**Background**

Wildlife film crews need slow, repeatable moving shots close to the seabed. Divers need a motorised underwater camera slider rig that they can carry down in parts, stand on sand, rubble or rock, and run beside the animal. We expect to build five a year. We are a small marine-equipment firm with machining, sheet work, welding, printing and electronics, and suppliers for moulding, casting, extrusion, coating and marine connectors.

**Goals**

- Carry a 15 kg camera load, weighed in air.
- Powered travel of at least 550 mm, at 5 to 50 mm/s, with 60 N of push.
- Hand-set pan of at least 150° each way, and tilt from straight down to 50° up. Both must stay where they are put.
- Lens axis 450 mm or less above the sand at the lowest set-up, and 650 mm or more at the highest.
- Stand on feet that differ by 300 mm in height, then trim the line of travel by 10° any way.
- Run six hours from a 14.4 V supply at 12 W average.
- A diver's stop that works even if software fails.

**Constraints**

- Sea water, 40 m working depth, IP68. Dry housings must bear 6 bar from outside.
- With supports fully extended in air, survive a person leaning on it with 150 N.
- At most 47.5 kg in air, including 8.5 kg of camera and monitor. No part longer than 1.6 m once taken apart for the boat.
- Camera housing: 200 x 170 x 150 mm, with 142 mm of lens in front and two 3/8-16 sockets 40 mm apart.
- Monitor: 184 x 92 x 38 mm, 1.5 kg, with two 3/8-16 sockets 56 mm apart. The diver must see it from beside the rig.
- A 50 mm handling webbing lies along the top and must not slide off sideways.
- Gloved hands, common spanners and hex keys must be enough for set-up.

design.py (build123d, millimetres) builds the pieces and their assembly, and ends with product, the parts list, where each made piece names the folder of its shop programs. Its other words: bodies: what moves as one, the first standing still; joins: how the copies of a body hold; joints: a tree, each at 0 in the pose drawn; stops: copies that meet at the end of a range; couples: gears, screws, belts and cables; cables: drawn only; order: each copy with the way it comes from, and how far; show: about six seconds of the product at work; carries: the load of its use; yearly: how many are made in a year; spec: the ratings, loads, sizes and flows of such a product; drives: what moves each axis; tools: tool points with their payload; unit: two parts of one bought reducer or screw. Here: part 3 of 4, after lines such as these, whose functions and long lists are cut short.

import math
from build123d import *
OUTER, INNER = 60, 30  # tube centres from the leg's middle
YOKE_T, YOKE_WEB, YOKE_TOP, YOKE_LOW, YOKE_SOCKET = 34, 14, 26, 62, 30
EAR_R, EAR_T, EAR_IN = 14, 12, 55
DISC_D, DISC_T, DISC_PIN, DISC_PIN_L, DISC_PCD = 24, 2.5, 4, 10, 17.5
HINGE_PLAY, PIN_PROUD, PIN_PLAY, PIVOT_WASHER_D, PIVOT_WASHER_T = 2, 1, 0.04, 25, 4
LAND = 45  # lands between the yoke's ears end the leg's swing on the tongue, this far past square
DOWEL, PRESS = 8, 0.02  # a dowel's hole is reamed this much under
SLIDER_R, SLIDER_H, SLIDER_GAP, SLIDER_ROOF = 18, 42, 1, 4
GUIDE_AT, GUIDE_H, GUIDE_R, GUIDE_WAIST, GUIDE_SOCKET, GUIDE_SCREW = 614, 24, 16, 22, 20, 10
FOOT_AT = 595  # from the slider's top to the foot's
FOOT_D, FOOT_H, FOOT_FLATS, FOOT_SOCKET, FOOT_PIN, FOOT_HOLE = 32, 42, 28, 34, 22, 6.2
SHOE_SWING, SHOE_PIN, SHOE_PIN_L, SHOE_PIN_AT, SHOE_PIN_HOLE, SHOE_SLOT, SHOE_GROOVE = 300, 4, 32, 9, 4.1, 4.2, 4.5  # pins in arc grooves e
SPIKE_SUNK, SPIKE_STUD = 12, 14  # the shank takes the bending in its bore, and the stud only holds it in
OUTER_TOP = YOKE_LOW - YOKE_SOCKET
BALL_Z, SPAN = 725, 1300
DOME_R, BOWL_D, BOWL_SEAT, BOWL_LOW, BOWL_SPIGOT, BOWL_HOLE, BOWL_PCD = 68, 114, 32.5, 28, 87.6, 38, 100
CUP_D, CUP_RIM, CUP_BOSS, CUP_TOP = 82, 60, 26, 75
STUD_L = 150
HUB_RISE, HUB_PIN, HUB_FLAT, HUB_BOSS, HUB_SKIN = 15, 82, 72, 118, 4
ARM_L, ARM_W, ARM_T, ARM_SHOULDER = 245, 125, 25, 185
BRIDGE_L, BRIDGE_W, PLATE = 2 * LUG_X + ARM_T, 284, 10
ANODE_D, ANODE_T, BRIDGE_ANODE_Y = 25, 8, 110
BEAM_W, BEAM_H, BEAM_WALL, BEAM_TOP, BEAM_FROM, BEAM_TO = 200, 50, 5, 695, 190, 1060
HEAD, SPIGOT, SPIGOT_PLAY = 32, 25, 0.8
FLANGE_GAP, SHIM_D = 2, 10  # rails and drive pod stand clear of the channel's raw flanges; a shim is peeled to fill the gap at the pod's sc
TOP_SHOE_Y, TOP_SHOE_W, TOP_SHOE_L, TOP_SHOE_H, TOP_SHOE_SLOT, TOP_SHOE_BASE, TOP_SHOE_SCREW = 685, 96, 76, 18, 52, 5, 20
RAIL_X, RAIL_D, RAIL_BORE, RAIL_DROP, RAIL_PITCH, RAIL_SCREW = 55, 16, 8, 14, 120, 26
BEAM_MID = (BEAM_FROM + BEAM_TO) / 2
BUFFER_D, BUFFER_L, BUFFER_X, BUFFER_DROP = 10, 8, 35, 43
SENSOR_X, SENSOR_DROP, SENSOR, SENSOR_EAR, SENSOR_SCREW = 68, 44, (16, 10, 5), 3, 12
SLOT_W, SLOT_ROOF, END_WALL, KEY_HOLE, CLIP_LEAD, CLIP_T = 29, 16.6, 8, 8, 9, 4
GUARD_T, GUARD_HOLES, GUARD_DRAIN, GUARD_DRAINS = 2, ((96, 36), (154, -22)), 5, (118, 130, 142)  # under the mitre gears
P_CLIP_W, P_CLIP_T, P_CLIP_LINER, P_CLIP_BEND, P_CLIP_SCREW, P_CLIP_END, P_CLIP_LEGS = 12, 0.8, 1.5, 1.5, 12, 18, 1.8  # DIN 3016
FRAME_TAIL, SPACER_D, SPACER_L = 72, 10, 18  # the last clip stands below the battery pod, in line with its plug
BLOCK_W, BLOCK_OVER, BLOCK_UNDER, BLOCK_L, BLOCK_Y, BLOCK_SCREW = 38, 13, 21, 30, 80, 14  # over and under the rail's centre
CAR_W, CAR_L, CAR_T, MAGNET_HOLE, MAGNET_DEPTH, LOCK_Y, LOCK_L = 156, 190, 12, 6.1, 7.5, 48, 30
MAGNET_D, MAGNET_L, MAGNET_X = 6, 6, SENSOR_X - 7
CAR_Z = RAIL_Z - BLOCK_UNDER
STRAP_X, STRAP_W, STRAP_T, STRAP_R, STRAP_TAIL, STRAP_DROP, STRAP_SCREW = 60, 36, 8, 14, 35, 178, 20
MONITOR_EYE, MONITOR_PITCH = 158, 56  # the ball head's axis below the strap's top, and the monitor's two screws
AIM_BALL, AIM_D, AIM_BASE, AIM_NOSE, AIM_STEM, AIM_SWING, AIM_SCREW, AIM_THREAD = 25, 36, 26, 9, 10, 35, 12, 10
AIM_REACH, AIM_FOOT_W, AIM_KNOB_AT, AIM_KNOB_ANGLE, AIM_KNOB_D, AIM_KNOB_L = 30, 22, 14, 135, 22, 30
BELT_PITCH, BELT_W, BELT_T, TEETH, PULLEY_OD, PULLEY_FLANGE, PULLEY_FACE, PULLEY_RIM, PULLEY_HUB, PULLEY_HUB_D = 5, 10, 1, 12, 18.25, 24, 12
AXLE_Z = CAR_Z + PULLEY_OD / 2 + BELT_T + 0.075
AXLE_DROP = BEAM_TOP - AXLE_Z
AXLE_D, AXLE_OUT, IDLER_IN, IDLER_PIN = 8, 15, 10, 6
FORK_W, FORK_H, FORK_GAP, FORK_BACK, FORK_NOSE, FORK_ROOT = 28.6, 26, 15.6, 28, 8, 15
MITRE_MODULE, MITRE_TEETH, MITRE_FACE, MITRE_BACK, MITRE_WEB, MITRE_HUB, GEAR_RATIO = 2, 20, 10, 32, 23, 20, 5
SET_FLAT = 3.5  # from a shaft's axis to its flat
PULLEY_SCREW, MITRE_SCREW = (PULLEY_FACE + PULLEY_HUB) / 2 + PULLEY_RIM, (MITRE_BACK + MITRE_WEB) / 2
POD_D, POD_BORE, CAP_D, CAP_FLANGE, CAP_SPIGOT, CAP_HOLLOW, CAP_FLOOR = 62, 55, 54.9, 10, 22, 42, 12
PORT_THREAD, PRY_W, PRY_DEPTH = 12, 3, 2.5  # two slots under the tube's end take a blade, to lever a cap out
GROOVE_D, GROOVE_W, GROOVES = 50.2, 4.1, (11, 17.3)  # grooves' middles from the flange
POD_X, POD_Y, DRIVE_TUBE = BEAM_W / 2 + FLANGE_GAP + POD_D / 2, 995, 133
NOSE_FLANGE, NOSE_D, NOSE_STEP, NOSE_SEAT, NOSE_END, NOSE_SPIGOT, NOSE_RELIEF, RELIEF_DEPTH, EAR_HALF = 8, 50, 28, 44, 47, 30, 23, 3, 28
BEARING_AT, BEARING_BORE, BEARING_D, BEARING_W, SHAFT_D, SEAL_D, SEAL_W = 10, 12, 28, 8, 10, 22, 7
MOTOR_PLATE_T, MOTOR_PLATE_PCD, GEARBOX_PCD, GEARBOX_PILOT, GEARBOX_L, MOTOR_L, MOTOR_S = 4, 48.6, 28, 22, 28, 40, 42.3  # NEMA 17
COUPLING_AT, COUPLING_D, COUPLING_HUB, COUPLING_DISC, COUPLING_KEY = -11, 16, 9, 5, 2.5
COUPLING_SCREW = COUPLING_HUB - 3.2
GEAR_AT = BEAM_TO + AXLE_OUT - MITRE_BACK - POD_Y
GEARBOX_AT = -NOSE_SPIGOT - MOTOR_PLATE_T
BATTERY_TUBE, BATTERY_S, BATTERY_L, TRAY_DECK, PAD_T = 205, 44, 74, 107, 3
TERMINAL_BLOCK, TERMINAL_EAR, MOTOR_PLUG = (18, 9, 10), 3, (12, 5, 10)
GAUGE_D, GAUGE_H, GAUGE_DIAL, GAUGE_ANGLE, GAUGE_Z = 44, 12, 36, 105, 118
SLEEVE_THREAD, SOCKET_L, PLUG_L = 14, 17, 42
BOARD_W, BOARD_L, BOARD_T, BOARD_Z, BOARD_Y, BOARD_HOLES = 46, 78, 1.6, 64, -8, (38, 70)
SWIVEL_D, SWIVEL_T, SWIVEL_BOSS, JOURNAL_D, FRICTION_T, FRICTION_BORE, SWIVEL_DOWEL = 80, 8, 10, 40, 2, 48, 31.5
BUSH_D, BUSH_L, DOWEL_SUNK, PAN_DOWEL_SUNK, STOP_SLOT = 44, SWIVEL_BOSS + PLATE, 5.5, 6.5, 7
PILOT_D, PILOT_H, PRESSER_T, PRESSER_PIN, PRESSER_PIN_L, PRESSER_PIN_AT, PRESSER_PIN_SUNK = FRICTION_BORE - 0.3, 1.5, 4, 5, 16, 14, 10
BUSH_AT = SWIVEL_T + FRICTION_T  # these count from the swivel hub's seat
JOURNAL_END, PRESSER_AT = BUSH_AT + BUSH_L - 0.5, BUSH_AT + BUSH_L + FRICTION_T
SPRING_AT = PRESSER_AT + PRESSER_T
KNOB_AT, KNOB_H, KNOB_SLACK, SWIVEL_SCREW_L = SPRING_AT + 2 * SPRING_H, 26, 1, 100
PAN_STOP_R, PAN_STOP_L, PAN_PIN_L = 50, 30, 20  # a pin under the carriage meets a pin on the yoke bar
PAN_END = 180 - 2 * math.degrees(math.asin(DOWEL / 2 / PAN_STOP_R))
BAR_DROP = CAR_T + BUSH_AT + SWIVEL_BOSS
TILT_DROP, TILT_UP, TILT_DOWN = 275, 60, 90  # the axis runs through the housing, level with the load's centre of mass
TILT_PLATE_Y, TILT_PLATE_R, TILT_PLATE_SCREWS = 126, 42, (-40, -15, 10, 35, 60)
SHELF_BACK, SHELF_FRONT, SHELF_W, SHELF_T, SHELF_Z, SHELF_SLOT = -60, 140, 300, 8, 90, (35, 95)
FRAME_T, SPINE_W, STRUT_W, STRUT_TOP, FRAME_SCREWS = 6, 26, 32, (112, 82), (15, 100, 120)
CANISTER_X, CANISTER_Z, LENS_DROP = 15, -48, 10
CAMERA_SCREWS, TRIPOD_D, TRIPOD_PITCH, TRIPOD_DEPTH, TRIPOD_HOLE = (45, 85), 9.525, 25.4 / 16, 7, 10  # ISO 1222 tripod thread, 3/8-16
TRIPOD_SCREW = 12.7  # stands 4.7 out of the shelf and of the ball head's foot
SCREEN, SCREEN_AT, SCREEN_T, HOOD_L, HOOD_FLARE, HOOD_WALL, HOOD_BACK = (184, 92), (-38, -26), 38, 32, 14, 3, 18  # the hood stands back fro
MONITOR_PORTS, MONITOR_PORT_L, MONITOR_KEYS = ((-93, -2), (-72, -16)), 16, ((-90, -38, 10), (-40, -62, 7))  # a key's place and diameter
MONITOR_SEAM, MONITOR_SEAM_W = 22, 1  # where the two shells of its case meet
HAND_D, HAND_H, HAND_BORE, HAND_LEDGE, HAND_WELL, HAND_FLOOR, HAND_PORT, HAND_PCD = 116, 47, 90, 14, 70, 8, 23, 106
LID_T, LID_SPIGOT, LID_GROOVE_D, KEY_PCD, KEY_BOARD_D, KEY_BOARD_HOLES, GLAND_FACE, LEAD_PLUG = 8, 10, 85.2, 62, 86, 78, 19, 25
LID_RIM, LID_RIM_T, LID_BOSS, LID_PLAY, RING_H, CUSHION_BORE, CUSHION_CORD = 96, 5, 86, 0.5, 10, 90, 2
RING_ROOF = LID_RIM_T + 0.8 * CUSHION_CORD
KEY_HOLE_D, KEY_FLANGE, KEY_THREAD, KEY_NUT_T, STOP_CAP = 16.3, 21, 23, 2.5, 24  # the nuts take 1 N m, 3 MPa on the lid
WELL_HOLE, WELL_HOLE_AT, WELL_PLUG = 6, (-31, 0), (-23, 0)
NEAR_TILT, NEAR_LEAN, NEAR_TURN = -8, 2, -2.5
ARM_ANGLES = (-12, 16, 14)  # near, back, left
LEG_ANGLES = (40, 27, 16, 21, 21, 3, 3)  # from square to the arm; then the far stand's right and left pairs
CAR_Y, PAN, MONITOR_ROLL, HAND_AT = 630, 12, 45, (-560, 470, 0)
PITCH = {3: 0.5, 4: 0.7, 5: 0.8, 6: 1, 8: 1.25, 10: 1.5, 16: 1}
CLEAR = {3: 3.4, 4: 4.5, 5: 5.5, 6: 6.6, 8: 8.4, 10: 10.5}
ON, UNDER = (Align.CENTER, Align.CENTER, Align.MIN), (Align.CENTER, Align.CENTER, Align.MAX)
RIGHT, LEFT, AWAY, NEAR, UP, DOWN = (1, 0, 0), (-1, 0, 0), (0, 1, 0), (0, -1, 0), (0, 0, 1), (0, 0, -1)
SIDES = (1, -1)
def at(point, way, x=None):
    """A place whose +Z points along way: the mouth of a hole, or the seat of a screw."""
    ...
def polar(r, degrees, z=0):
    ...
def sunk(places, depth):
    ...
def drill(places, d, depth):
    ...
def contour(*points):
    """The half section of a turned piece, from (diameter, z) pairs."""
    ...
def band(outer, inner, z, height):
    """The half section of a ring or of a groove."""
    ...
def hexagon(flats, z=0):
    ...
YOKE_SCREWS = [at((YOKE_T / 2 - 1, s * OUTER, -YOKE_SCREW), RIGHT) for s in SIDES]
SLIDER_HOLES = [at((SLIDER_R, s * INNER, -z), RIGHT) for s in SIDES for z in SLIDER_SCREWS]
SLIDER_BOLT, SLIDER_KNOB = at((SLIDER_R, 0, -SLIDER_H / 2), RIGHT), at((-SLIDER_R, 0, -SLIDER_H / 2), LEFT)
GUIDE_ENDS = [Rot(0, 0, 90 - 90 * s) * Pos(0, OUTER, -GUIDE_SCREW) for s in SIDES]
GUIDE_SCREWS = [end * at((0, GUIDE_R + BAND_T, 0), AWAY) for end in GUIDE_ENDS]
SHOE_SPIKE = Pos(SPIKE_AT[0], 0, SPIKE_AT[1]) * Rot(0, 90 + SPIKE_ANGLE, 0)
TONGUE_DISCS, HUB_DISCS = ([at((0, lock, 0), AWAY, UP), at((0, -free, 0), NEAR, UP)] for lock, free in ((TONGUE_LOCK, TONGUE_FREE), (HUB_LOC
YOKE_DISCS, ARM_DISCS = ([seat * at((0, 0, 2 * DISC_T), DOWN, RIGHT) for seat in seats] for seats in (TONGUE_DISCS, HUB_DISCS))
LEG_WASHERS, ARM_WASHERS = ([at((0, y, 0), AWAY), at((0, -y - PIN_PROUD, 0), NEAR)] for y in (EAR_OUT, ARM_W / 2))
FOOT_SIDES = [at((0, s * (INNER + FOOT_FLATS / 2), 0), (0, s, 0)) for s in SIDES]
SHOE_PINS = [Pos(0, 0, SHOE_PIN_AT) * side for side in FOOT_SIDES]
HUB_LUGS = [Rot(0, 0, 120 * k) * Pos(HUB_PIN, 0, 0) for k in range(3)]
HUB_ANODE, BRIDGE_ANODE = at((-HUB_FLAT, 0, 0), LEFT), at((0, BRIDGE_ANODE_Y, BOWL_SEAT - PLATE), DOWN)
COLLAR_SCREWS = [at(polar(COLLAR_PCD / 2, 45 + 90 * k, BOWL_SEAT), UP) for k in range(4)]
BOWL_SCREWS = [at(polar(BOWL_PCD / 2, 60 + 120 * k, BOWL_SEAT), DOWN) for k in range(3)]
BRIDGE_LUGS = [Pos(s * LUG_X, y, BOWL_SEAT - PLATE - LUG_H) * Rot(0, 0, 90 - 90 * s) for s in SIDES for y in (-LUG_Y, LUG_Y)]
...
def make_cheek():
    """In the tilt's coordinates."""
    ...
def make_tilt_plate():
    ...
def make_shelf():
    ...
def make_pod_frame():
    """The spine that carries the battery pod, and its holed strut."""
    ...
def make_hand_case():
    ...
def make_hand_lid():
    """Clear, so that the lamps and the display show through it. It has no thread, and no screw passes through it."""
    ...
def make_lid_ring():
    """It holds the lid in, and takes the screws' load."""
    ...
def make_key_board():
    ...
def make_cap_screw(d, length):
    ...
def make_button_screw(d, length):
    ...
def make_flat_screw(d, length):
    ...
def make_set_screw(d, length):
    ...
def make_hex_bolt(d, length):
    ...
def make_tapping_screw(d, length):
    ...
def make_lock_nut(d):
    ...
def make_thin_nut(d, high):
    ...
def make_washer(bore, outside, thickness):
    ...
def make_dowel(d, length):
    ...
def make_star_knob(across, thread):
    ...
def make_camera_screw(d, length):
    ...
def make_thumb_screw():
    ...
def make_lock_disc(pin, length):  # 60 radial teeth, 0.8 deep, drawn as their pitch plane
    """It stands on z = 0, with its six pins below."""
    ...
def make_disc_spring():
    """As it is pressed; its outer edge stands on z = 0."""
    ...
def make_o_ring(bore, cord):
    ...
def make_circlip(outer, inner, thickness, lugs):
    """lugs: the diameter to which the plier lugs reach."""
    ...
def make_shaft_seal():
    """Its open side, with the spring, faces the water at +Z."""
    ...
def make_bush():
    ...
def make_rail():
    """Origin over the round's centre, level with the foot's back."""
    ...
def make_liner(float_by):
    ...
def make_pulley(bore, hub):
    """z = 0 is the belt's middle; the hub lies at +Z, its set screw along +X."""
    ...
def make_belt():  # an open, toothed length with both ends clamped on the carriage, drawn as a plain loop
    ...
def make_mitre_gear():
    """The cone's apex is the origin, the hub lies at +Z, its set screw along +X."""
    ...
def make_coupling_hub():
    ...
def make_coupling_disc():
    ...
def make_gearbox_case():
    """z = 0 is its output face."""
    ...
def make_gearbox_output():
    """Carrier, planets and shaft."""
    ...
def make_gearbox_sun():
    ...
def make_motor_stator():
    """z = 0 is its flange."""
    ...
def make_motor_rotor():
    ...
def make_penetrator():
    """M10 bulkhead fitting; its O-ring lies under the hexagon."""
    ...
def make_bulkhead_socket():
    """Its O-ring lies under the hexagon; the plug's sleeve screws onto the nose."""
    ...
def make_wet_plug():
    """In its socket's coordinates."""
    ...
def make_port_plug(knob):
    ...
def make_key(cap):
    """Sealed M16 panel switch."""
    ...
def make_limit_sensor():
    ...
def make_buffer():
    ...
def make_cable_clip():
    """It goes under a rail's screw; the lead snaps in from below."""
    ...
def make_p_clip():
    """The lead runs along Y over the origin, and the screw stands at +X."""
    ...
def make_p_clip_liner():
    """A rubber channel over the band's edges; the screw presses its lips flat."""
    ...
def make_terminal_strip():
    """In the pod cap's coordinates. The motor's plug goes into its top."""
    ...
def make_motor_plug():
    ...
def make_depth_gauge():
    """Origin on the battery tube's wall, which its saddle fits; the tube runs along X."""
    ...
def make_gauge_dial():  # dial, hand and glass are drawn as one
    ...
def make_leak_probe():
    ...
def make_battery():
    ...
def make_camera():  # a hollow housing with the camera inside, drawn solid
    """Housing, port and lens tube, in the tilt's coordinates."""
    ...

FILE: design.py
def make_monitor():  # drawn solid
    """Origin between the two tripod threads in its back; the screen looks along -Z, through the hood."""
    wide, high = SCREEN
    with BuildPart() as monitor:
        with BuildSketch():
            with Locations(SCREEN_AT):
                RectangleRounded(wide, high, 14)
        extrude(amount=-SCREEN_T)
        fillet(monitor.edges().group_by(Axis.Z)[-1], 3)
        with BuildSketch(Plane.XY.offset(-MONITOR_SEAM)):
            with Locations(SCREEN_AT):
                Rectangle(wide, high)
                RectangleRounded(wide - 2 * MONITOR_SEAM_W, high - 2 * MONITOR_SEAM_W, 14 - MONITOR_SEAM_W, mode=Mode.SUBTRACT)
        extrude(amount=-MONITOR_SEAM_W, mode=Mode.SUBTRACT)
        for inset, mode in ((4, Mode.ADD), (4 + HOOD_WALL, Mode.SUBTRACT)):
            for depth, flare in ((SCREEN_T, 0), (SCREEN_T + HOOD_L, HOOD_FLARE)):
                with BuildSketch(Plane.XY.offset(-depth)):
                    with Locations((SCREEN_AT[0] + HOOD_BACK / 2, SCREEN_AT[1])):
                        RectangleRounded(wide - HOOD_BACK - 2 * inset, high - 2 * inset + 2 * flare, 14 - inset)
            loft(ruled=True, mode=mode)
        for x, y, d in MONITOR_KEYS:
            with Locations((x, y)):
                Cylinder(d / 2, 4, align=ON)
        drill(MONITOR_SCREWS, TRIPOD_D, TRIPOD_DEPTH)
    return monitor.part


def make_monitor_socket():
    with BuildPart() as socket:
        extrude(hexagon(12), 4)
        revolve(contour((0, 4), (8, 4), (8, 8), (11, 8), (11, MONITOR_PORT_L - 1), (9, MONITOR_PORT_L), (0, MONITOR_PORT_L)))
    return socket.part


def make_ball_head():  # the knob is drawn tight, as one with the body
    """Origin at the ball's centre; the base lies at +Z, and the mouth ends the stem's swing."""
    swing = math.radians(AIM_SWING)
    throat = AIM_STEM / math.cos(swing)
    with BuildPart() as knob:
        with BuildSketch(Plane.XY.offset(AIM_KNOB_L)):
            Circle(AIM_KNOB_D / 2)
            with PolarLocations(0.6 * AIM_KNOB_D, 6):
                Circle(0.17 * AIM_KNOB_D, mode=Mode.SUBTRACT)
        extrude(amount=-AIM_KNOB_L / 2)
        revolve(band(10, 0, -2, AIM_KNOB_L))
    with BuildPart() as head:
        revolve(contour((0, AIM_BASE), (AIM_D, AIM_BASE), (AIM_D, 3 - AIM_NOSE), (AIM_D - 6, -AIM_NOSE), (throat + 2 * AIM_NOSE * math.tan(swing), -AIM_NOSE), (throat, 0), (0, 0)))
        Sphere(AIM_BALL / 2, mode=Mode.SUBTRACT)
        add(at(polar(AIM_D / 2, AIM_KNOB_ANGLE, AIM_KNOB_AT), polar(1, AIM_KNOB_ANGLE)) * knob.part)
        drill(AIM_SCREWS, 5, AIM_THREAD)
    return head.part


def make_head_ball():
    """In the monitor's coordinates: foot, stem and ball."""
    with BuildPart() as ball:
        with BuildSketch():
            SlotCenterToCenter(MONITOR_PITCH, AIM_FOOT_W)
        extrude(amount=SHELF_T)
        Cylinder(AIM_STEM / 2, AIM_REACH, align=ON)
        with Locations((0, 0, AIM_REACH)):
            Sphere(AIM_BALL / 2)
        drill(sunk(MONITOR_SCREWS, -SHELF_T), TRIPOD_HOLE, SHELF_T)
    return ball.part


# ================================================================ Places
NEAR_BALL = Pos(0, 0, BALL_Z) * Rot(0, NEAR_TILT, 0) * Rot(NEAR_LEAN, 0, 0) * Rot(0, 0, NEAR_TURN)
FAR_BALL = Pos(0, SPAN, BALL_Z)
BALLS = [Pos(0, 0, BALL_Z), FAR_BALL]
HUB = NEAR_BALL * Pos(0, 0, HUB_RISE)
ARMS = [HUB * lug * Rot(0, -angle, 0) for lug, angle in zip(HUB_LUGS, ARM_ANGLES)]
TONGUES = [arm * Pos(ARM_L, 0, 0) for arm in ARMS] + [FAR_BALL * lug for lug in BRIDGE_LUGS]
LEGS = [tongue * Rot(0, -angle, 0) for tongue, angle in zip(TONGUES, LEG_ANGLES)]
LUGS = [HUB * lug for lug in HUB_LUGS]
HINGES = [*zip(TONGUES, 7 * [TONGUE_DISCS], LEGS, 7 * [YOKE_DISCS]), *zip(LUGS, 3 * [HUB_DISCS], ARMS, 3 * [ARM_DISCS])]
DISCS = [*(seat for tongue, inner, fork, outer in HINGES for seat in (tongue * inner[0], fork * outer[0])), *(tongue * inner[1] for tongue, inner, _, _ in HINGES)]
SLIDING_DISCS = [fork * outer[1] for _, _, fork, outer in HINGES]


def point(place, x=0, y=0, z=0):
    return tuple((place * Pos(x, y, z)).position)


def way(place, direction):
    return tuple((place * Pos(*direction)).position - place.position)


def reach_floor(leg):
    """How far below its hinge a leg's slider sits when the foot stands on the floor."""
    return min((point(leg, 0, s * INNER, FOOT_D / 2 - FOOT_H - FOOT_AT)[2] - FOOT_D / 2) / way(leg, UP)[2] for s in SIDES)


SLIDER_AT = [reach_floor(leg) for leg in LEGS]
SLIDERS = [leg * Pos(0, 0, -down) for leg, down in zip(LEGS, SLIDER_AT)]
GUIDES = [leg * Pos(0, 0, -GUIDE_AT) for leg in LEGS]
SHOES = [slider * Pos(0, 0, -FOOT_AT - FOOT_PIN) for slider in SLIDERS]
BEAM = Pos(0, BEAM_MID, BEAM_TOP)
ENDS = [(Pos(0, BEAM_FROM, BEAM_TOP), 1), (Pos(0, BEAM_TO, BEAM_TOP), -1)]
HANGERS = [Pos(0, 0, BEAM_TOP), Pos(0, SPAN, BEAM_TOP) * Rot(0, 0, 180)]
TOP_SHOE = Pos(0, TOP_SHOE_Y, BEAM_TOP)
CLIPS = [BEAM * seat for seat in CLIP_SEATS]
SENSORS = [end * sensor(w) for end, w in ENDS]
IDLER = Pos(0, BEAM_FROM + IDLER_IN, AXLE_Z)
AXLE = at((0, BEAM_TO + AXLE_OUT, AXLE_Z), RIGHT, DOWN)
AXLE_GEAR = at((POD_X, BEAM_TO + AXLE_OUT, AXLE_Z), LEFT, DOWN)
POD = at((POD_X, POD_Y, AXLE_Z), AWAY, UP)
POD_REAR = POD * Pos(0, 0, -DRIVE_TUBE)
OUTPUT = POD * Rot(0, 0, 180 + 180 / MITRE_TEETH)
OUTPUT_GEAR = OUTPUT * at((0, 0, GEAR_AT + MITRE_BACK), DOWN, RIGHT)
COUPLING_HUBS = [OUTPUT * Pos(0, 0, COUPLING_AT + COUPLING_DISC), OUTPUT * at((0, 0, COUPLING_AT), DOWN, AWAY)]
GEARBOX = POD * Pos(0, 0, GEARBOX_AT)
CARRIER = OUTPUT * Pos(0, 0, GEARBOX_AT) * Rot(0, 0, 90)
MOTOR = GEARBOX * Pos(0, 0, -GEARBOX_L)
MOTOR_SOCKET = POD_REAR * TERMINAL_SEAT * Pos(0, 0, TERMINAL_BLOCK[2])
CAR = Pos(0, CAR_Y, CAR_Z)
BAR = CAR * Rot(0, 0, PAN) * Pos(0, 0, -BAR_DROP)
TILT = CAR * Rot(0, 0, PAN) * Pos(0, 0, -TILT_DROP)
SWIVELS = [CAR * at((0, 0, -CAR_T), DOWN, RIGHT), TILT * at((0, TILT_PLATE_Y + PLATE, 0), AWAY, DOWN)]
SWIVEL_SCREWS = [CAR, TILT * at((0, TILT_PLATE_Y, 0), NEAR)]
CANISTER = TILT * Pos(CANISTER_X, -SHELF_W / 2 - FRAME_T - POD_D / 2, CANISTER_Z) * Rot(0, 0, 180)
CANISTER_TOP = CANISTER * at((0, 0, BATTERY_TUBE), DOWN, LEFT)
SOCKETS, SIGNAL_SOCKET, CONTROL_SOCKET = [POD_REAR * CAP_PORTS[2], CANISTER * CAP_PORTS[1]], POD_REAR * CAP_PORTS[1], CANISTER * CAP_PORTS[2]
GAUGE = CANISTER * at(polar(POD_D / 2, GAUGE_ANGLE, GAUGE_Z), polar(1, GAUGE_ANGLE), DOWN)
P_CLIP_SEATS = [BEAM * FLANGE_CLIP, ENDS[1][0] * BLOCK_CLIP, HANGERS[1] * HANGER_CLIP, TILT * FRAME_CLIP * Pos(0, 0, SPACER_L)]
P_CLIPS, P_CLIP_SCREWS = [seat * Pos(-P_CLIP_SCREW, 0, 0) for seat in P_CLIP_SEATS], sunk(P_CLIP_SEATS, -P_CLIP_LEGS)
ANODES = [*(hanger * HANGER_ANODE for hanger in HANGERS), TILT * SHELF_ANODE, HUB * HUB_ANODE, FAR_BALL * BRIDGE_ANODE]
POD_PROBE = POD_REAR * Pos(3.7 - POD_BORE / 2, 0, CAP_SPIGOT) * Rot(0, 0, 90)  # at the pod's lowest line
CAPS = [POD_REAR, POD * at((0, 0, 0), DOWN, LEFT), CANISTER, CANISTER_TOP]
BALL_HEAD = CAR * STRAP_BALL

MONITOR = BALL_HEAD * Rot(0, 0, MONITOR_ROLL) * Pos(0, 0, -AIM_REACH)
HAND = Pos(*HAND_AT)
LID = HAND * Pos(0, 0, HAND_H)
HAND_PROBE = HAND * Pos(*WELL_HOLE_AT, HAND_FLOOR) * Rot(0, 0, 90)
SET_SCREWS = [place * at((SET_FLAT + 4, 0, z), RIGHT) for place, z in (
    (AXLE, PULLEY_SCREW), (AXLE_GEAR, MITRE_SCREW), (OUTPUT_GEAR, MITRE_SCREW), *((hub, COUPLING_SCREW) for hub in COUPLING_HUBS))]


def each(piece, *places):
    return [place * piece for place in places]


def on(frames, places):
    """Every one of places, on each of the frames in turn."""
    return [frame * place for frame in frames for place in places]


if __name__ == "__main__":
    assembly = Compound(children=[
        BEAM * make_beam(),  # Beam-1
        *each(make_rail(), *on([BEAM], RAILS)),  # Rail
        *each(make_button_screw(5, 12), *on([BEAM], BARE_RAIL_SCREWS), *on([TOP_SHOE], TOP_SHOE_SCREWS)),  # Rail screw
        TOP_SHOE * make_top_shoe(),  # Top shoe-1
        ENDS[0][0] * make_idler_block(),  # Idler block-1
        ENDS[1][0] * make_drive_block(),  # Drive block-1
        ENDS[1][0] * make_gear_guard(),  # Gear guard-1
        HANGERS[0] * make_near_hanger(),  # Near hanger-1
        HANGERS[1] * make_far_hanger(),  # Far hanger-1
        *each(make_flat_screw(6, 25), *[end * hole for end, w in ENDS for hole in sunk(hanger_screws(w), -PLATE)]),  # Hanger screw
        *each(make_buffer(), *[end * hole for end, w in ENDS for hole in buffers(w)]),  # Buffer
        *each(make_limit_sensor(), *SENSORS),  # Limit sensor
        *each(make_cable_clip(), *CLIPS),  # Cable clip
        *each(make_button_screw(5, 16), *sunk(CLIPS, -CLIP_T)),  # Clip screw
        *each(make_washer(CLEAR[5], ANODE_D, ANODE_T), *ANODES),  # Anode
        *each(make_cap_screw(5, 16), *sunk(ANODES, -ANODE_T)),  # Anode screw
        *each(make_hex_bolt(10, STUD_L), *on(HANGERS, [at((0, 0, 0), DOWN)])),  # Leveller stud
        *each(make_half_ball(), *BALLS),  # Half ball
        *each(make_bowl(), NEAR_BALL, FAR_BALL),  # Bowl
        *each(make_bowl_cup(), *BALLS),  # Bowl cup
        *each(make_star_knob(63, 10), *sunk(BALLS, -CUP_TOP - PIVOT_WASHER_T), *sunk(SWIVELS, -KNOB_AT)),  # Large knob
        HUB * make_hub(),  # Hub-1
        *each(make_cap_screw(4, 30), *sunk(on([NEAR_BALL], BOWL_SCREWS), 6.5 - ARM_T / 2 - BOWL_SEAT + HUB_RISE)),  # Hub screw
        *each(make_arm(), *ARMS),  # Arm
        *each(make_lock_disc(DISC_PIN, DISC_PIN_L), *DISCS),  # Lock disc
        *each(make_lock_disc(DISC_PIN - PIN_PLAY, HINGE_PLAY + EAR_T + PIN_PROUD), *SLIDING_DISCS),  # Sliding disc
        *each(make_washer(CLEAR[10], PIVOT_WASHER_D, PIVOT_WASHER_T), *on(LEGS, LEG_WASHERS), *on(LUGS, ARM_WASHERS), *sunk(BALLS, -CUP_TOP)),  # Pivot washer
        *each(make_button_screw(10, 40), *sunk(on(LUGS, ARM_WASHERS), -PIVOT_WASHER_T)),  # Arm screw
        FAR_BALL * make_bridge_plate(),  # Bridge plate-1
        FAR_BALL * make_bowl_collar(),  # Bowl collar-1
        *each(make_button_screw(5, 20), *on([FAR_BALL], COLLAR_SCREWS)),  # Collar screw
        *each(make_cap_screw(4, 16), *sunk(on([FAR_BALL], BOWL_SCREWS), -PLATE), *sunk(on([CAR], CAR_CLAMP_SCREWS), 4.5)),  # Screw M4x16
        *each(make_leg_lug(), *TONGUES[3:]),  # Leg lug
        *each(make_button_screw(8, 25), *on([FAR_BALL], BRIDGE_SCREWS)),  # Lug screw
        *each(make_hex_bolt(10, 160), *sunk(on(LEGS, LEG_WASHERS[:1]), -PIVOT_WASHER_T)),  # Leg bolt
        *each(make_lock_nut(10), *sunk(on(LEGS, LEG_WASHERS[1:]), -PIVOT_WASHER_T)),  # Leg nut
        *each(make_leg_yoke(), *LEGS),  # Leg yoke
        *each(make_outer_tube(), *on(LEGS, [Pos(0, s * OUTER, -OUTER_TOP) for s in SIDES])),  # Outer tube
        *each(make_leg_guide(), *GUIDES),  # Leg guide
        *each(make_guide_band(), *on(GUIDES, GUIDE_ENDS)),  # Guide band
        *each(make_tapping_screw(4.2, 13), *on(LEGS, YOKE_SCREWS), *on(GUIDES, GUIDE_SCREWS), *on(SLIDERS, SLIDER_HOLES)),  # Tube screw
        *each(make_slider_front(), *SLIDERS),  # Slider front
        *each(make_slider_back(), *SLIDERS),  # Slider back
        *each(make_washer(8.4, 24, 2), *on(SLIDERS, [SLIDER_BOLT])),  # Slider washer
        *each(make_button_screw(8, 60), *sunk(on(SLIDERS, [SLIDER_BOLT]), -2)),  # Slider bolt
        *each(make_star_knob(40, 8), *on(SLIDERS, [SLIDER_KNOB])),  # Small knob
        *each(make_inner_tube(), *on(SLIDERS, [Pos(0, s * INNER, -SLIDER_ROOF) for s in SIDES])),  # Inner tube
        *each(make_foot_socket(), *on(SLIDERS, [Pos(0, s * INNER, -FOOT_AT) for s in SIDES])),  # Foot socket
        *each(make_foot_shoe(), *SHOES),  # Foot shoe
        *each(make_foot_spike(), *on(SHOES, [SHOE_SPIKE])),  # Foot spike
        *each(make_tube_plug(), *on(SHOES, [Pos(0, s * INNER, 0) for s in SIDES])),  # Tube plug
        *each(make_dowel(SHOE_PIN, SHOE_PIN_L), *sunk(on(SHOES, SHOE_PINS), SHOE_PIN_L)),  # Foot pin
        *each(make_washer(6.4, 18, 1.6), *on(SHOES, FOOT_SIDES)),  # Foot washer
        *each(make_cap_screw(6, 100), *sunk(on(SHOES, FOOT_SIDES[:1]), -1.6)),  # Foot bolt
        *each(make_lock_nut(6), *sunk(on(SHOES, FOOT_SIDES[1:]), -1.6)),  # Foot nut
        IDLER * make_tension_fork(),  # Tension fork-1
        IDLER * at((0, 0, 0), RIGHT) * make_pulley(IDLER_PIN + 0.06, 0),  # Idler-1
        IDLER * at((-14, 0, 0), RIGHT) * make_dowel(IDLER_PIN, 28),  # Idler pin-1
        at((0, BEAM_FROM - HEAD, AXLE_Z), NEAR) * make_cap_screw(5, 25),  # Jack screw-1
        IDLER * at((0, -FORK_BACK, 0), NEAR) * make_thin_nut(5, 2.5),  # Jam nut-1
        IDLER * make_belt(),  # Belt-1
        AXLE * make_cross_shaft(),  # Cross shaft-1
        AXLE * make_pulley(AXLE_D, PULLEY_HUB),  # Drive pulley-1
        *each(make_bush(), AXLE * at((0, 0, SLOT_W / 2), DOWN), AXLE * Pos(0, 0, POD_X - MITRE_BACK - 1)),  # Bush
        AXLE_GEAR * make_mitre_gear(),  # Mitre gear-1
        OUTPUT_GEAR * make_mitre_gear(),  # Mitre wheel-1
        *each(make_set_screw(4, 4), *SET_SCREWS),  # Hub set screw
        *each(make_set_screw(5, 8), *sunk(on([ENDS[1][0]], NOSE_SCREWS), AXLE_DROP - NOSE_SEAT / 2 - 8)),  # Nose set screw
        POD * make_drive_cap(),  # Drive cap-1
        POD_REAR * make_drive_tube(),  # Drive tube-1
        *each(make_pod_cap(), POD_REAR, CANISTER),  # Pod cap
        *each(make_o_ring(50, 3), *on(CAPS, [Pos(0, 0, z) for z in GROOVES])),  # Cap O-ring
        *each(make_button_screw(3, 8), *on(CAPS, CAP_SCREWS), *sunk(on([GEARBOX], GEARBOX_SCREWS), -MOTOR_PLATE_T), *sunk(on([CANISTER], TRAY_SCREWS), -3), *sunk(on(SENSORS, SENSOR_SCREWS), -SENSOR_EAR), *sunk(on([ENDS[1][0]], GUARD_SCREWS), -GUARD_T), *sunk(on([HAND], KEY_BOARD_SCREWS), -BOARD_T), *sunk(on([POD_REAR], TRAY_SCREWS), -TERMINAL_EAR)),  # Screw M3x8
        *each(make_button_screw(5, 12), *on([TILT], CANISTER_SCREWS)),  # Pod screw
        BEAM * POD_STAY * make_button_screw(5, 14),  # Stay screw-1
        BEAM * POD_STAY * Pos(0, 0, -BEAM_WALL - FLANGE_GAP) * make_washer(CLEAR[5], SHIM_D, FLANGE_GAP),  # Pod shim-1
        *each(make_p_clip(), *P_CLIPS),  # P-clip
        *each(make_p_clip_liner(), *P_CLIPS),  # P-clip liner
        *each(make_button_screw(5, 8), *P_CLIP_SCREWS[:3]),  # P-clip screw
        TILT * FRAME_CLIP * make_washer(CLEAR[5], SPACER_D, SPACER_L),  # Clip spacer-1
        P_CLIP_SCREWS[3] * make_button_screw(5, 25),  # Spacer screw-1
        OUTPUT * make_output_shaft(),  # Output shaft-1
        *each(make_washer(BEARING_BORE, 17.1, BEARING_W), *[POD * Pos(0, 0, BEARING_AT + k * BEARING_W) for k in range(2)]),  # Bearing inner ring
        *each(make_washer(17.7, BEARING_D, BEARING_W), *[POD * Pos(0, 0, BEARING_AT + k * BEARING_W) for k in range(2)]),  # Bearing outer ring
        OUTPUT * Pos(0, 0, BEARING_AT + 2 * BEARING_W + 0.05) * make_circlip(15, 11.5, 1, 18.6),  # Shaft circlip-1
        POD * Pos(0, 0, BEARING_AT - 1.25) * make_circlip(29.4, 24.2, 1.2, 19.6),  # Bore circlip-1
        *each(make_shaft_seal(), *[POD * Pos(0, 0, NOSE_END - k * SEAL_W) for k in (2, 1)]),  # Shaft seal
        *each(make_coupling_hub(), *COUPLING_HUBS),  # Coupling hub
        OUTPUT * Pos(0, 0, COUPLING_AT) * make_coupling_disc(),  # Coupling disc-1
        GEARBOX * make_motor_plate(),  # Motor plate-1
        *each(make_cap_screw(3, 10), *sunk(on([POD], PLATE_SCREWS), -MOTOR_PLATE_T)),  # Motor plate screw
        GEARBOX * make_gearbox_case(),  # Gearbox case-1
        CARRIER * make_gearbox_output(),  # Gearbox output-1
        GEARBOX * make_gearbox_sun(),  # Gearbox sun-1
        MOTOR * make_motor_stator(),  # Motor stator-1
        MOTOR * make_motor_rotor(),  # Motor rotor-1
        POD_REAR * make_terminal_strip(),  # Pod terminals-1
        MOTOR_SOCKET * make_motor_plug(),  # Motor plug-1
        HAND * HAND_GLAND * make_penetrator(),  # Penetrator-1
        *each(make_bulkhead_socket(), *SOCKETS),  # Bulkhead socket
        *each(make_wet_plug(), *SOCKETS),  # Wet-mate plug
        SIGNAL_SOCKET * make_bulkhead_socket(),  # Signal socket-1
        SIGNAL_SOCKET * make_wet_plug(),  # Signal plug-1
        CONTROL_SOCKET * make_bulkhead_socket(),  # Control socket-1
        CONTROL_SOCKET * make_wet_plug(),  # Control plug-1
        *each(make_port_plug(2), POD_REAR * CAP_PORTS[0], CANISTER_TOP * at((0, 0, -CAP_FLANGE), DOWN), HAND * HAND_VALVE),  # Relief valve
        CANISTER * CAP_PORTS[0] * make_port_plug(14),  # Power switch-1
        *each(make_leak_probe(), POD_PROBE, CANISTER * Pos(0, 0, CAP_FLOOR + 3), HAND_PROBE),  # Leak probe
        CAR * make_carriage_plate(),  # Carriage plate-1
        *each(make_bearing_block(), *on([CAR], BLOCKS)),  # Bearing block
        *each(make_liner(0), *on([CAR], BLOCKS[:2])),  # Fixed liner
        *each(make_liner(0.5), *on([CAR], BLOCKS[2:])),  # Floating liner
        *each(make_set_screw(3, 12), *on(on([CAR], BLOCKS), [LINER_SCREW])),  # Liner screw
        *each(make_cap_screw(5, 16), *sunk(on([CAR], CAR_BLOCK_SCREWS), 5.5)),  # Block screw
        *each(make_belt_clamp(), *on([CAR], CLAMPS)),  # Belt clamp
        *each(make_dowel(MAGNET_D, MAGNET_L), *sunk(on([CAR], CAR_MAGNETS), MAGNET_DEPTH)),  # Magnet
        CAR * CAR_LOCK * Pos(0, 0, LOCK_L - CAR_T - BLOCK_UNDER + RAIL_D / 2 + 1) * make_thumb_screw(),  # Thumb lock-1
        CAR * make_monitor_arm(),  # Monitor arm-1
        *each(make_flat_screw(5, 16), *sunk(on([CAR], CAR_STRAP_SCREWS), -STRAP_T)),  # Monitor arm screw
        BALL_HEAD * make_ball_head(),  # Ball head-1
        MONITOR * make_head_ball(),  # Head ball-1
        *each(make_button_screw(5, 16), *sunk(on([BALL_HEAD], AIM_SCREWS), -STRAP_T)),  # Ball head screw
        MONITOR * make_monitor(),  # Monitor-1
        *each(make_monitor_socket(), *[MONITOR * Pos(*port) for port in MONITOR_PORTS]),  # Monitor socket
        *each(make_swivel_hub(), *SWIVELS),  # Swivel hub
        *each(make_friction_washer(), *sunk(SWIVELS, -SWIVEL_T)),  # Friction washer
        *each(make_slip_washer(), *sunk(SWIVELS, -BUSH_AT - BUSH_L)),  # Slip washer
        *each(make_washer(JOURNAL_D, BUSH_D, BUSH_L), *sunk(SWIVELS, -BUSH_AT)),  # Swivel bush
        *each(make_flat_screw(10, SWIVEL_SCREW_L), *SWIVEL_SCREWS),  # Swivel screw
        *each(make_swivel_washer(), *sunk(SWIVELS, -PRESSER_AT)),  # Swivel washer
        *each(make_dowel(PRESSER_PIN, PRESSER_PIN_L), *sunk(on(SWIVELS, PRESSER_PINS), PRESSER_PIN_SUNK - JOURNAL_END)),  # Washer pin
        *each(make_disc_spring(), *on(SWIVELS, [Pos(0, 0, SPRING_AT), at((0, 0, KNOB_AT), DOWN)])),  # Disc spring
        *each(make_lock_nut(10), *sunk(SWIVELS, -KNOB_AT - KNOB_H - KNOB_SLACK)),  # Safety nut
        SWIVELS[0] * Pos(SWIVEL_DOWEL, 0, -PAN_DOWEL_SUNK) * make_dowel(DOWEL, 16),  # Dowel-1
        CAR * PAN_STOP * at((0, 0, -0.5), DOWN) * make_dowel(DOWEL, PAN_STOP_L),  # Pan stop-1
        BAR * PAN_PIN * Pos(0, 0, -PLATE) * make_dowel(DOWEL, PAN_PIN_L),  # Pan pin-1
        SWIVELS[1] * Pos(SWIVEL_DOWEL, 0, -DOWEL_SUNK) * make_dowel(DOWEL, 22),  # Tilt stop-1
        BAR * make_yoke_bar(),  # Yoke bar-1
        TILT * make_cheek(),  # Cheek-1
        TILT * make_tilt_plate(),  # Tilt plate-1
        TILT * make_shelf(),  # Shelf-1
        *each(make_flat_screw(5, 20), *on([BAR], BAR_SCREWS), *on([TILT], SHELF_SCREWS)),  # Yoke screw
        TILT * make_pod_frame(),  # Pod frame-1
        *each(make_flat_screw(4, 16), *sunk(on([TILT], SHELF_EDGE_SCREWS), -FRAME_T)),  # Frame screw
        TILT * make_camera(),  # Camera housing-1
        *each(make_camera_screw(TRIPOD_D, TRIPOD_SCREW), *[TILT * Pos(x, 0, SHELF_Z + SHELF_T) for x in CAMERA_SCREWS], *sunk(on([MONITOR], MONITOR_SCREWS), -SHELF_T)),  # Camera screw
        CANISTER * make_battery_tube(),  # Battery tube-1
        GAUGE * make_depth_gauge(),  # Depth gauge-1
        GAUGE * Pos(0, 0, GAUGE_H - 3) * Rot(0, 0, 30) * make_gauge_dial(),  # Gauge dial-1
        CANISTER_TOP * make_blind_cap(),  # Blind cap-1
        CANISTER * make_tray(),  # Tray-1
        CANISTER * at((0, BOARD_Y, BOARD_Z), AWAY, LEFT) * make_main_board(),  # Main board-1
        CANISTER * Pos(0, 0, TRAY_DECK) * make_battery(),  # Battery-1
        CANISTER * Pos(0, 0, TRAY_DECK + BATTERY_L) * make_washer(36, 54, PAD_T),  # Battery pad-1
        *each(make_tapping_screw(2.9, 8), *sunk(on([CANISTER], BOARD_SCREWS), -BOARD_T)),  # Board screw
        HAND * make_hand_case(),  # Hand case-1
        LID * make_hand_lid(),  # Hand lid-1
        LID * Pos(0, 0, -LID_SPIGOT / 2) * make_o_ring(85, 3),  # Lid O-ring-1
        LID * Pos(0, 0, (LID_RIM_T + RING_ROOF) / 2) * make_o_ring(CUSHION_BORE, CUSHION_CORD),  # Lid cushion-1
        LID * make_lid_ring(),  # Lid ring-1
        *each(make_cap_screw(4, 20), *sunk(on([LID], LID_SCREWS), -RING_H)),  # Lid screw
        HAND * Pos(0, 0, HAND_LEDGE) * make_key_board(),  # Key board-1
        *each(make_key(0), *on([LID], LID_KEYS[1:])),  # Key
        LID * LID_KEYS[0] * make_key(STOP_CAP),  # Stop button-1
        *each(make_thin_nut(16, KEY_NUT_T), *sunk(on([LID], LID_KEYS), LID_T + LID_SPIGOT + KEY_NUT_T)),  # Key nut
    ])


# ================================================================ Product
def copies(name, *numbers):
    return [f"{name}-{n}" for n in numbers]


def run(name, first, last):
    return copies(name, *range(first, last + 1))


def pair(name, k, offset=0):
    """The two copies of the k-th leg or arm."""
    return copies(name, offset + 2 * k - 1, offset + 2 * k)


def swivel(k):
    """What turns with the k-th swivel hub."""
    return [*(f"{name}-{k}" for name in ("Swivel hub", "Swivel screw", "Friction washer", "Slip washer", "Swivel washer", "Safety nut")),
            f"Large knob-{k + 2}", *pair("Washer pin", k), *pair("Disc spring", k)]


def p_clip(k):
    return [f"P-clip-{k}", f"P-clip liner-{k}"]


def made(material, finish, *names):
    return {name: {"folder": name.lower().replace(" ", "_"), "material": material, "finish": finish} for name in names}


def unit(description, material, finish, grams, **more):
    return {"bought": description, "material": material, "finish": finish, "grams": grams, **more}


def thread(male, d, place, length, pitch=None):
    return {"male": male, "d": d, "pitch": pitch or PITCH[d], "from": point(place), "to": point(place, z=-length)}


def put(names, direction, travel):
    return {"put": [names] if isinstance(names, str) else names, "from": direction, "travel": travel}


def fit(names, places, travel):
    """Screws and other small parts, each along its own axis."""
    return [put(name, way(place, UP), travel) for name, place in zip(names, places)]


def group(name, first, *steps):
    return {"group": name, "steps": [{"put": [first] if isinstance(first, str) else first}, *steps]}


def hinge(name, parent, place, direction, **more):
    return {"name": name, "type": "hinge", "on": parent, "moves": name, "at": point(place), "axis": way(place, direction), **more}


def stop(joint, value, *between):
    return {"joint": joint, "at": value, "between": list(between)}


def via(body, place, xyz, direction):
    return [body, point(place, *xyz), way(place, direction)]


ALLOY, STEEL, ACETAL = "aluminium 6061-T6", "stainless steel 316", "acetal (POM)"
GREY, PALE, BLACK, BRIGHT, DARK, RUBBER = "#a3abb1 anodised aluminium", "#c4cacd anodised aluminium", "#17191b anodised aluminium", "aluminium", "black plastic", "black rubber"
SEVEN, THREE = range(1, 8), range(1, 4)
TONGUE_BODIES = [f"arm {k}" for k in THREE] + ["bridge"] * 4
TONGUE_PIECES = run("Arm", 1, 3) + run("Leg lug", 1, 4)

TRAVEL = [BEAM_FROM + SPIGOT + BUFFER_L + CAR_L / 2 - CAR_Y, BEAM_TO - SPIGOT - BUFFER_L - CAR_L / 2 - CAR_Y]
PAN_RANGE = [-PAN_END - PAN, PAN_END - PAN]
STROKES = [[YOKE_LOW - down, GUIDE_AT - SLIDER_H - down] for down in SLIDER_AT]
SWINGS = [[-LAND - angle, (180 if k in THREE else 90) + LAND - angle] for k, angle in zip(SEVEN, LEG_ANGLES)]
PULLEY_TURN = 360 / (TEETH * BELT_PITCH)  # degrees a millimetre
WORLD = Pos()

# All A4-70. Screws that stay put are set in medium thread locker, the tube screws in isolating paste. The hand control, for its lid's sake, gets none: silicone grease only.
# The M10 pivots take 20 N m on anti-seize paste, 13 kN. Set up in air, legs run out, with the rated load and a 150 N lean, an arm's root carries 182 N m:
# each pair of discs then pushes apart with 5.2 kN, and each pin carries 1.7 kN, 138 MPa in shear and 43 MPa on the aluminium.
SCREWS = {
    "Rail screw": "ISO7380 M5x12", "Hanger screw": "ISO10642 M6x25", "Anode screw": "ISO4762 M5x16", "Leveller stud": "ISO4017 M10x150", "Hub screw": "ISO4762 M4x30",
    "Arm screw": "ISO7380 M10x40", "Screw M4x16": "ISO4762 M4x16", "Lug screw": "ISO7380 M8x25", "Dowel": "ISO2338 8x16",
    "Leg bolt": "ISO4017 M10x160", "Leg nut": "ISO7040 M10", "Tube screw": "TAPPING 4.2x13", "Slider bolt": "ISO7380 M8x60 fully threaded",
    "Foot bolt": "ISO4762 M6x100", "Foot nut": "ISO7040 M6", "Idler pin": "ISO2338 6x28", "Jack screw": "ISO4762 M5x25", "Jam nut": "ISO4035 M5", "Hub set screw": "ISO4026 M4x4",
    "Nose set screw": "ISO4026 M5x8", "Liner screw": "ISO4026 M3x12", "Screw M3x8": "ISO7380 M3x8", "Pod screw": "ISO7380 M5x12", "Motor plate screw": "ISO4762 M3x10", "Block screw": "ISO4762 M5x16",
    "Monitor arm screw": "ISO10642 M5x16", "Swivel screw": "ISO10642 M10x100 fully threaded", "Safety nut": "ISO7040 M10", "Tilt stop": "ISO2338 8x22", "Yoke screw": "ISO10642 M5x20",
    "Frame screw": "ISO10642 M4x16", "Board screw": "TAPPING 2.9x8", "Lid screw": "ISO4762 M4x20", "Clip screw": "ISO7380 M5x16", "Collar screw": "ISO7380 M5x20",
    "Foot pin": "ISO2338 4x32", "Washer pin": "ISO2338 5x16", "Pan stop": "ISO2338 8x30", "Pan pin": "ISO2338 8x20", "Ball head screw": "ISO7380 M5x16",
    "Stay screw": "ISO7380 M5x14", "P-clip screw": "ISO7380 M5x8", "Spacer screw": "ISO7380 M5x25"}
GEAR_MOTOR = "stepper motor NEMA 17, 0.42 N m, 1.7 A, with 5:1 low-backlash planetary gearbox"
OLDHAM = "Oldham coupling 16 mm, 8 mm bores"
M10_PORT = [thread(True, 10, WORLD, PORT_THREAD)]
SLEEVE = SLEEVE_THREAD, Pos(0, 0, SOCKET_L), 11, 1.5
M16_KEY = [thread(True, 16, WORLD, KEY_THREAD)]
MITRE_SET = [thread(False, 4, at((MITRE_HUB / 2, 0, MITRE_SCREW), RIGHT), (MITRE_HUB - AXLE_D) / 2)]
GAUGE_NAME = "mechanical depth gauge 44 mm, 60 m, on a saddle"
MONITOR_NAME = "underwater monitor with hood"
BALL_HEAD_NAME = "ball head with lock knob, 25 mm ball, two-hole foot, holds 6 N m, for sea water"
P_CLIP_NAME = "P-clip DIN 3016, 7 mm, band 12 wide, rubber-lined A4 stainless, M5"

PIECES = {
    **made("aluminium 6063-T6", GREY, "Beam"),
    **made("aluminium 6063-T6", BRIGHT, "Inner tube"),
    **made(ALLOY, BRIGHT, "Outer tube", "Bowl", "Swivel hub", "Motor plate"),
    **made(ALLOY, PALE, "Arm"),
    **made(ALLOY, GREY, "Drive tube", "Battery tube", "Pod cap", "Blind cap", "Yoke bar", "Cheek", "Tilt plate", "Shelf", "Pod frame"),
    **made(ALLOY, BLACK, "Hub", "Bridge plate", "Leg lug", "Near hanger", "Far hanger", "Idler block", "Drive block", "Top shoe", "Leg yoke", "Slider front", "Slider back",
           "Drive cap", "Carriage plate", "Bearing block", "Belt clamp", "Hand case", "Bowl collar"),
    **made("PC", "clear", "Hand lid"),  # stress-relieved polycarbonate rod
    **made("aluminium 5052-H32", BLACK, "Monitor arm", "Gear guard"),
    **made(ACETAL, DARK, "Leg guide", "Foot socket", "Tube plug", "Foot shoe", "Half ball", "Bowl cup"),
    **made("phenolic laminate", "#3a2a20 plastic", "Friction washer", "Slip washer"),
    **made(STEEL, "stainless steel", "Foot spike", "Tension fork", "Cross shaft", "Swivel washer", "Guide band"),
    **made(STEEL, "chrome", "Output shaft"),
    **made("PA12", "white plastic", "Tray"),
    **made("FR4", "green plastic", "Main board", "Key board"),
    **made(ALLOY, BLACK, "Lid ring"),
    **{name: {"bought": size, "material": STEEL, "finish": "stainless steel"} for name, size in SCREWS.items()},
    **{name: {"bought": "BEARING 6001"} for name in ("Bearing inner ring", "Bearing outer ring")},  # the balls are left off
    # O-rings are drawn round, as they are before they are squeezed; those under port fittings and keys are left off
    "Cap O-ring": {"bought": "ORING 50x3", "material": "rubber NBR"},
    "Lid O-ring": {"bought": "ORING 85x3", "material": "rubber NBR"},
    "Lid cushion": {"bought": "ORING 90x2", "material": "rubber NBR"},
    "Magnet": {"bought": "MAGNET 6x6"},
    "Foot washer": unit("large washer DIN 9021 M6, A4", STEEL, "stainless steel", 2.8),
    "Slider washer": unit("large washer DIN 9021 M8, A4", STEEL, "stainless steel", 6.3),
    "Disc spring": unit("disc spring DIN 2093 A, 20 x 10.2 x 1.1, 1520 N, stainless", "stainless spring steel 301", "stainless steel", 2),
    "Lock disc": unit("serrated locking plate 24 mm, 60 teeth, with six 4 x 10 pins, hardened stainless", "stainless steel 17-4 PH", "stainless steel", 13),
    "Sliding disc": unit("serrated locking plate 24 mm, 60 teeth, with six 4 x 15 guide pins, hardened stainless", "stainless steel 17-4 PH", "stainless steel", 16),
    "Pivot washer": unit("thick washer DIN 7349 M10, 10.5 x 25 x 4, A4, 200 HV", STEEL, "stainless steel", 12.8),
    "Shaft circlip": unit("external circlip DIN 471 12 x 1", "stainless spring steel 301", "stainless steel", 0.5, flexible=True),
    "Bore circlip": unit("internal circlip DIN 472 28 x 1.2", "stainless spring steel 301", "stainless steel", 1.8, flexible=True),
    "Large knob": unit("flat star knob 63 x 26, M10 through bush", "PA6-GF30", DARK, 75, threads=[thread(False, 10, Pos(0, 0, KNOB_H), KNOB_H)]),
    "Small knob": unit("star knob 40, M8 through bush", "PA6-GF30", DARK, 30, threads=[thread(False, 8, Pos(0, 0, KNOB_H), KNOB_H)]),
    "Thumb lock": unit("knurled thumb screw DIN 653 M6x30, nylon tip", STEEL, "stainless steel", 23, threads=[thread(True, 6, WORLD, LOCK_L)]),
    "Camera screw": unit("tripod screw 3/8-16 x 1/2", STEEL, "stainless steel", 15, threads=[thread(True, TRIPOD_D, WORLD, TRIPOD_SCREW, TRIPOD_PITCH)]),
    "Buffer": unit("rubber buffer 10 x 8, M4 stud", "rubber NBR", RUBBER, 2, threads=[thread(True, 4, WORLD, 10)]),
    "Limit sensor": unit("potted reed sensor, flange 32 x 10, closes at 1 to 2 mT along its length, 10 bar, 30 V 0.5 A", "PA6", DARK, 4),
    "Cable clip": unit("screw-on snap cable clip, 3 mm, for M5", "PA6", DARK, 1),
    "P-clip": unit(P_CLIP_NAME, STEEL, "stainless steel", 4.7),
    "P-clip liner": unit(P_CLIP_NAME, "rubber EPDM", RUBBER, 0.8),
    "Clip spacer": unit("spacer sleeve 5.5 x 10 x 18, A4", STEEL, "stainless steel", 7.8),
    "Pod shim": unit("laminated peel shim 5.5 x 10 x 3, stainless, peeled to the gap", STEEL, "stainless steel", 0.9),
    "Anode": unit("zinc disc anode 25 x 8", "zinc", "zinc steel", 27),
    "Belt": unit("timing belt T5, 10 wide, polyurethane with aramid cords", "TPU", DARK, 42, flexible=True),
    "Drive pulley": unit("timing pulley T5, 12 teeth, 8 mm bore", STEEL, "stainless steel", 32, threads=[thread(False, 4, at((PULLEY_HUB_D / 2, 0, PULLEY_SCREW), RIGHT), 4)]),
    "Idler": unit("timing pulley T5, 12 teeth, plain 6 mm bore", ACETAL, "white plastic", 5),
    # Acetal on steel runs wet without grease; the stall's 1.2 N m is 71 N on a tooth, 17 MPa at its root
    "Mitre gear": unit("mitre gear, module 2, 20 teeth, 8 mm bore", STEEL, "stainless steel", 70, threads=MITRE_SET),
    "Mitre wheel": unit("mitre gear, module 2, 20 teeth, acetal on a stainless hub, 8 mm bore", ACETAL, "white plastic", 32, threads=MITRE_SET),
    "Rail": unit("round guide rail 16 h9 on a side foot, hard anodised, sold with its liners, 819 long", "aluminium 6063-T6", "#4a4e52 anodised aluminium", 830),
    "Bush": unit("flanged polymer bush 8 x 10 x 10", ACETAL, "#d8d2b0 plastic", 0.6),
    "Swivel bush": unit("polymer sleeve bush 40 x 44 x 20", ACETAL, "#d8d2b0 plastic", 7.5),
    "Fixed liner": unit("open polymer liner 16 x 20 x 30", ACETAL, "#d8d2b0 plastic", 4),
    "Floating liner": unit("open polymer liner 16 x 20 x 30, floating 0.5 each way", ACETAL, "#d8d2b0 plastic", 4),
    "Shaft seal": unit("shaft seal 10 x 22 x 7, 10 bar, stainless spring", "rubber FKM", RUBBER, 3),
    "Coupling hub": unit(OLDHAM, "aluminium 7075-T6", BRIGHT, 3, threads=[thread(False, 4, at((COUPLING_D / 2, 0, COUPLING_SCREW), RIGHT), 4)]),
    "Coupling disc": unit(OLDHAM, ACETAL, DARK, 2),
    "Gearbox case": unit(GEAR_MOTOR, "steel C45", "steel", 150, threads=[thread(False, 3, hole, 6) for hole in GEARBOX_SCREWS]),
    "Gearbox output": unit(GEAR_MOTOR, "steel C45", "steel", 35),
    "Gearbox sun": unit(GEAR_MOTOR, "steel C45", "steel", 4),
    "Motor stator": unit(GEAR_MOTOR, "electrical steel M400-50A", "blackened steel", 220),
    "Motor rotor": unit(GEAR_MOTOR, "steel C45", "steel", 70),
    "Pod terminals": unit("terminal block, 8 poles, 6 A, with a keyed 4-pole socket", "PA6", "white plastic", 5),
    "Motor plug": unit("keyed crimp plug, 4 poles, 3 A", "PA6", "white plastic", 1),
    "Penetrator": unit("potted M10 cable penetrator with O-ring, 10 bar", ALLOY, BLACK, 9, threads=M10_PORT),
    "Bulkhead socket": unit("wet-mate bulkhead socket M10, 8 poles, keyed, 5 A, with O-ring", STEEL, "stainless steel", 24, threads=[*M10_PORT, thread(True, *SLEEVE)]),
    "Wet-mate plug": unit("moulded wet-mate cable plug, 8 poles, keyed, 5 A, with locking sleeve", ACETAL, DARK, 14, threads=[thread(False, *SLEEVE)]),
    "Signal socket": unit("wet-mate bulkhead socket M10, 4 poles, keyed, 5 A, with O-ring", STEEL, "stainless steel", 24, threads=[*M10_PORT, thread(True, *SLEEVE)]),
    "Signal plug": unit("moulded wet-mate cable plug, 4 poles, keyed, 5 A, with locking sleeve", ACETAL, DARK, 14, threads=[thread(False, *SLEEVE)]),
    "Control socket": unit("wet-mate bulkhead socket M10, 8 poles, second keying, 5 A, with O-ring", STEEL, "stainless steel", 24, threads=[*M10_PORT, thread(True, *SLEEVE)]),
    "Control plug": unit("moulded wet-mate cable plug, 8 poles, second keying, 5 A, with locking sleeve", ACETAL, DARK, 14, threads=[thread(False, *SLEEVE)]),
    "Depth gauge": unit(GAUGE_NAME, "ABS", DARK, 35),
    "Gauge dial": unit(GAUGE_NAME, "ABS", "#a9dcc4 plastic", 3),
    "Relief valve": unit("M10 pressure relief valve and vacuum test port, with O-ring, 10 bar outside", ALLOY, BRIGHT, 6, threads=M10_PORT),
    "Power switch": unit("sealed M10 rotary switch, 26 V 5 A, 10 bar", ALLOY, BLACK, 12, threads=M10_PORT),
    "Leak probe": unit("leak probe, two contacts", "FR4", "white plastic", 0.3),
    "Battery": unit("lithium-ion battery pack, four 21700 cells, 14.4 V 72 Wh, with protection board and thermistor", "PVC", "blue plastic", 290),
    "Battery pad": unit("foam ring 36 x 54 x 3", "foam", RUBBER, 0.5),
    "Key": unit("sealed piezo push button M16, prolonged signal, with O-ring, 10 bar, 24 V 0.2 A", STEEL, "stainless steel", 22, threads=M16_KEY),
    "Stop button": unit("sealed magnetic stop switch M16, latching, changeover, with O-ring, 10 bar, 30 V 0.5 A", STEEL, "red plastic", 28, threads=M16_KEY),
    "Key nut": unit("panel nut M16 x 1, 19 across flats, nickel-plated", "brass C360", "nickel", 2.6, threads=[thread(False, 16, Pos(0, 0, KEY_NUT_T), KEY_NUT_T)]),
    "Camera housing": unit("underwater housing with cinema camera, probe lens and its own battery", ALLOY, BLACK, 7000,
                           threads=[thread(False, TRIPOD_D, Pos(x, 0, SHELF_Z), TRIPOD_DEPTH, TRIPOD_PITCH) for x in CAMERA_SCREWS]),
    "Monitor": unit(MONITOR_NAME, ALLOY, BLACK, 1480, threads=[thread(False, TRIPOD_D, hole, TRIPOD_DEPTH, TRIPOD_PITCH) for hole in MONITOR_SCREWS]),
    "Monitor socket": unit(MONITOR_NAME, STEEL, "stainless steel", 10),
    "Ball head": unit(BALL_HEAD_NAME, ALLOY, BLACK, 95, threads=[thread(False, 5, hole, AIM_THREAD) for hole in AIM_SCREWS]),
    "Head ball": unit(BALL_HEAD_NAME, ALLOY, BLACK, 55),
}
PIECES["Foot spike"]["threads"] = [thread(True, 6, Pos(0, 0, -SPIKE_SUNK - 2), SPIKE_STUD - 2)]
PIECES["Foot shoe"]["threads"] = [thread(False, 6, SHOE_SPIKE * Pos(0, 0, -SPIKE_SUNK), SPIKE_STUD + 2)]

# A clamp's bolt, knob and jaw count with the body that carries them, and are drawn tight
BODIES = {
    "beam": ["Beam-1"],
    "hub": ["Hub-1", "Bowl-1", *run("Hub screw", 1, 3), *copies("Lock disc", 15, 17, 19), *run("Lock disc", 28, 30), *run("Pivot washer", 15, 20), *run("Arm screw", 1, 6), "Anode-4", "Anode screw-4"],
    "bridge": ["Bridge plate-1", "Bowl-2", *run("Screw M4x16", 1, 3), "Bowl collar-1", *run("Collar screw", 1, 4), *run("Leg lug", 1, 4), *run("Lug screw", 1, 8),
               *copies("Lock disc", 7, 9, 11, 13), *run("Lock disc", 24, 27), "Anode-5", "Anode screw-5"],
    **{f"arm {k}": [f"Arm-{k}", *copies("Lock disc", 2 * k - 1, 14 + 2 * k, 20 + k), f"Sliding disc-{7 + k}"] for k in THREE},
    **{f"leg {k}": [f"Leg yoke-{k}", f"Leg guide-{k}", f"Leg bolt-{k}", f"Leg nut-{k}", f"Lock disc-{2 * k}", f"Sliding disc-{k}",
                    *pair("Pivot washer", k), *pair("Outer tube", k), *pair("Guide band", k), *pair("Tube screw", k), *pair("Tube screw", k, 14)] for k in SEVEN},
    **{f"shin {k}": [*(f"{name}-{k}" for name in ("Slider front", "Slider back", "Slider washer", "Slider bolt", "Small knob", "Foot bolt", "Foot nut")),
                     *pair("Inner tube", k), *pair("Foot socket", k), *pair("Tube plug", k), *pair("Foot pin", k), *pair("Foot washer", k), *run("Tube screw", 25 + 4 * k, 28 + 4 * k)] for k in SEVEN},
    **{f"shoe {k}": [f"Foot shoe-{k}", f"Foot spike-{k}"] for k in SEVEN},
    "slide": ["Carriage plate-1", *run("Bearing block", 1, 4), *run("Fixed liner", 1, 2), *run("Floating liner", 1, 2), *run("Liner screw", 1, 4), *run("Block screw", 1, 8), *run("Belt clamp", 1, 2), *run("Screw M4x16", 4, 7),
              *run("Magnet", 1, 2), "Thumb lock-1", "Monitor arm-1", *run("Monitor arm screw", 1, 2), "Ball head-1", *run("Ball head screw", 1, 2), "Dowel-1", "Pan stop-1", *swivel(1)],
    "monitor": ["Monitor-1", *run("Monitor socket", 1, 2), "Head ball-1", *run("Camera screw", 3, 4)],
    "pan": ["Yoke bar-1", "Cheek-1", *run("Swivel bush", 1, 2), *run("Yoke screw", 1, 5), "Pan pin-1"],
    "tilt": ["Tilt plate-1", "Shelf-1", *run("Yoke screw", 6, 10), *swivel(2), "Tilt stop-1", "Depth gauge-1", "Gauge dial-1",
             "Pod frame-1", *run("Frame screw", 1, 3), "Camera housing-1", *run("Camera screw", 1, 2), "Anode-3", "Anode screw-3", "Battery tube-1", "Pod cap-2", "Blind cap-1", *run("Cap O-ring", 5, 8),
             *run("Screw M3x8", 7, 12), *run("Screw M3x8", 17, 18), *run("Pod screw", 1, 2), "Bulkhead socket-2", "Wet-mate plug-2", "Control socket-1", "Control plug-1", "Relief valve-2", "Power switch-1", "Leak probe-2", "Tray-1", "Main board-1",
             "Battery-1", "Battery pad-1", *run("Board screw", 1, 4), *p_clip(4), "Clip spacer-1", "Spacer screw-1"],
    "idler": ["Idler-1"],
    "cross shaft": ["Cross shaft-1", "Drive pulley-1", "Mitre gear-1", *run("Hub set screw", 1, 2)],
    "output shaft": ["Output shaft-1", "Mitre wheel-1", *run("Hub set screw", 3, 5), *run("Bearing inner ring", 1, 2), "Shaft circlip-1", *run("Coupling hub", 1, 2), "Coupling disc-1", "Gearbox output-1"],
    "rotor": ["Motor rotor-1", "Gearbox sun-1"],
}
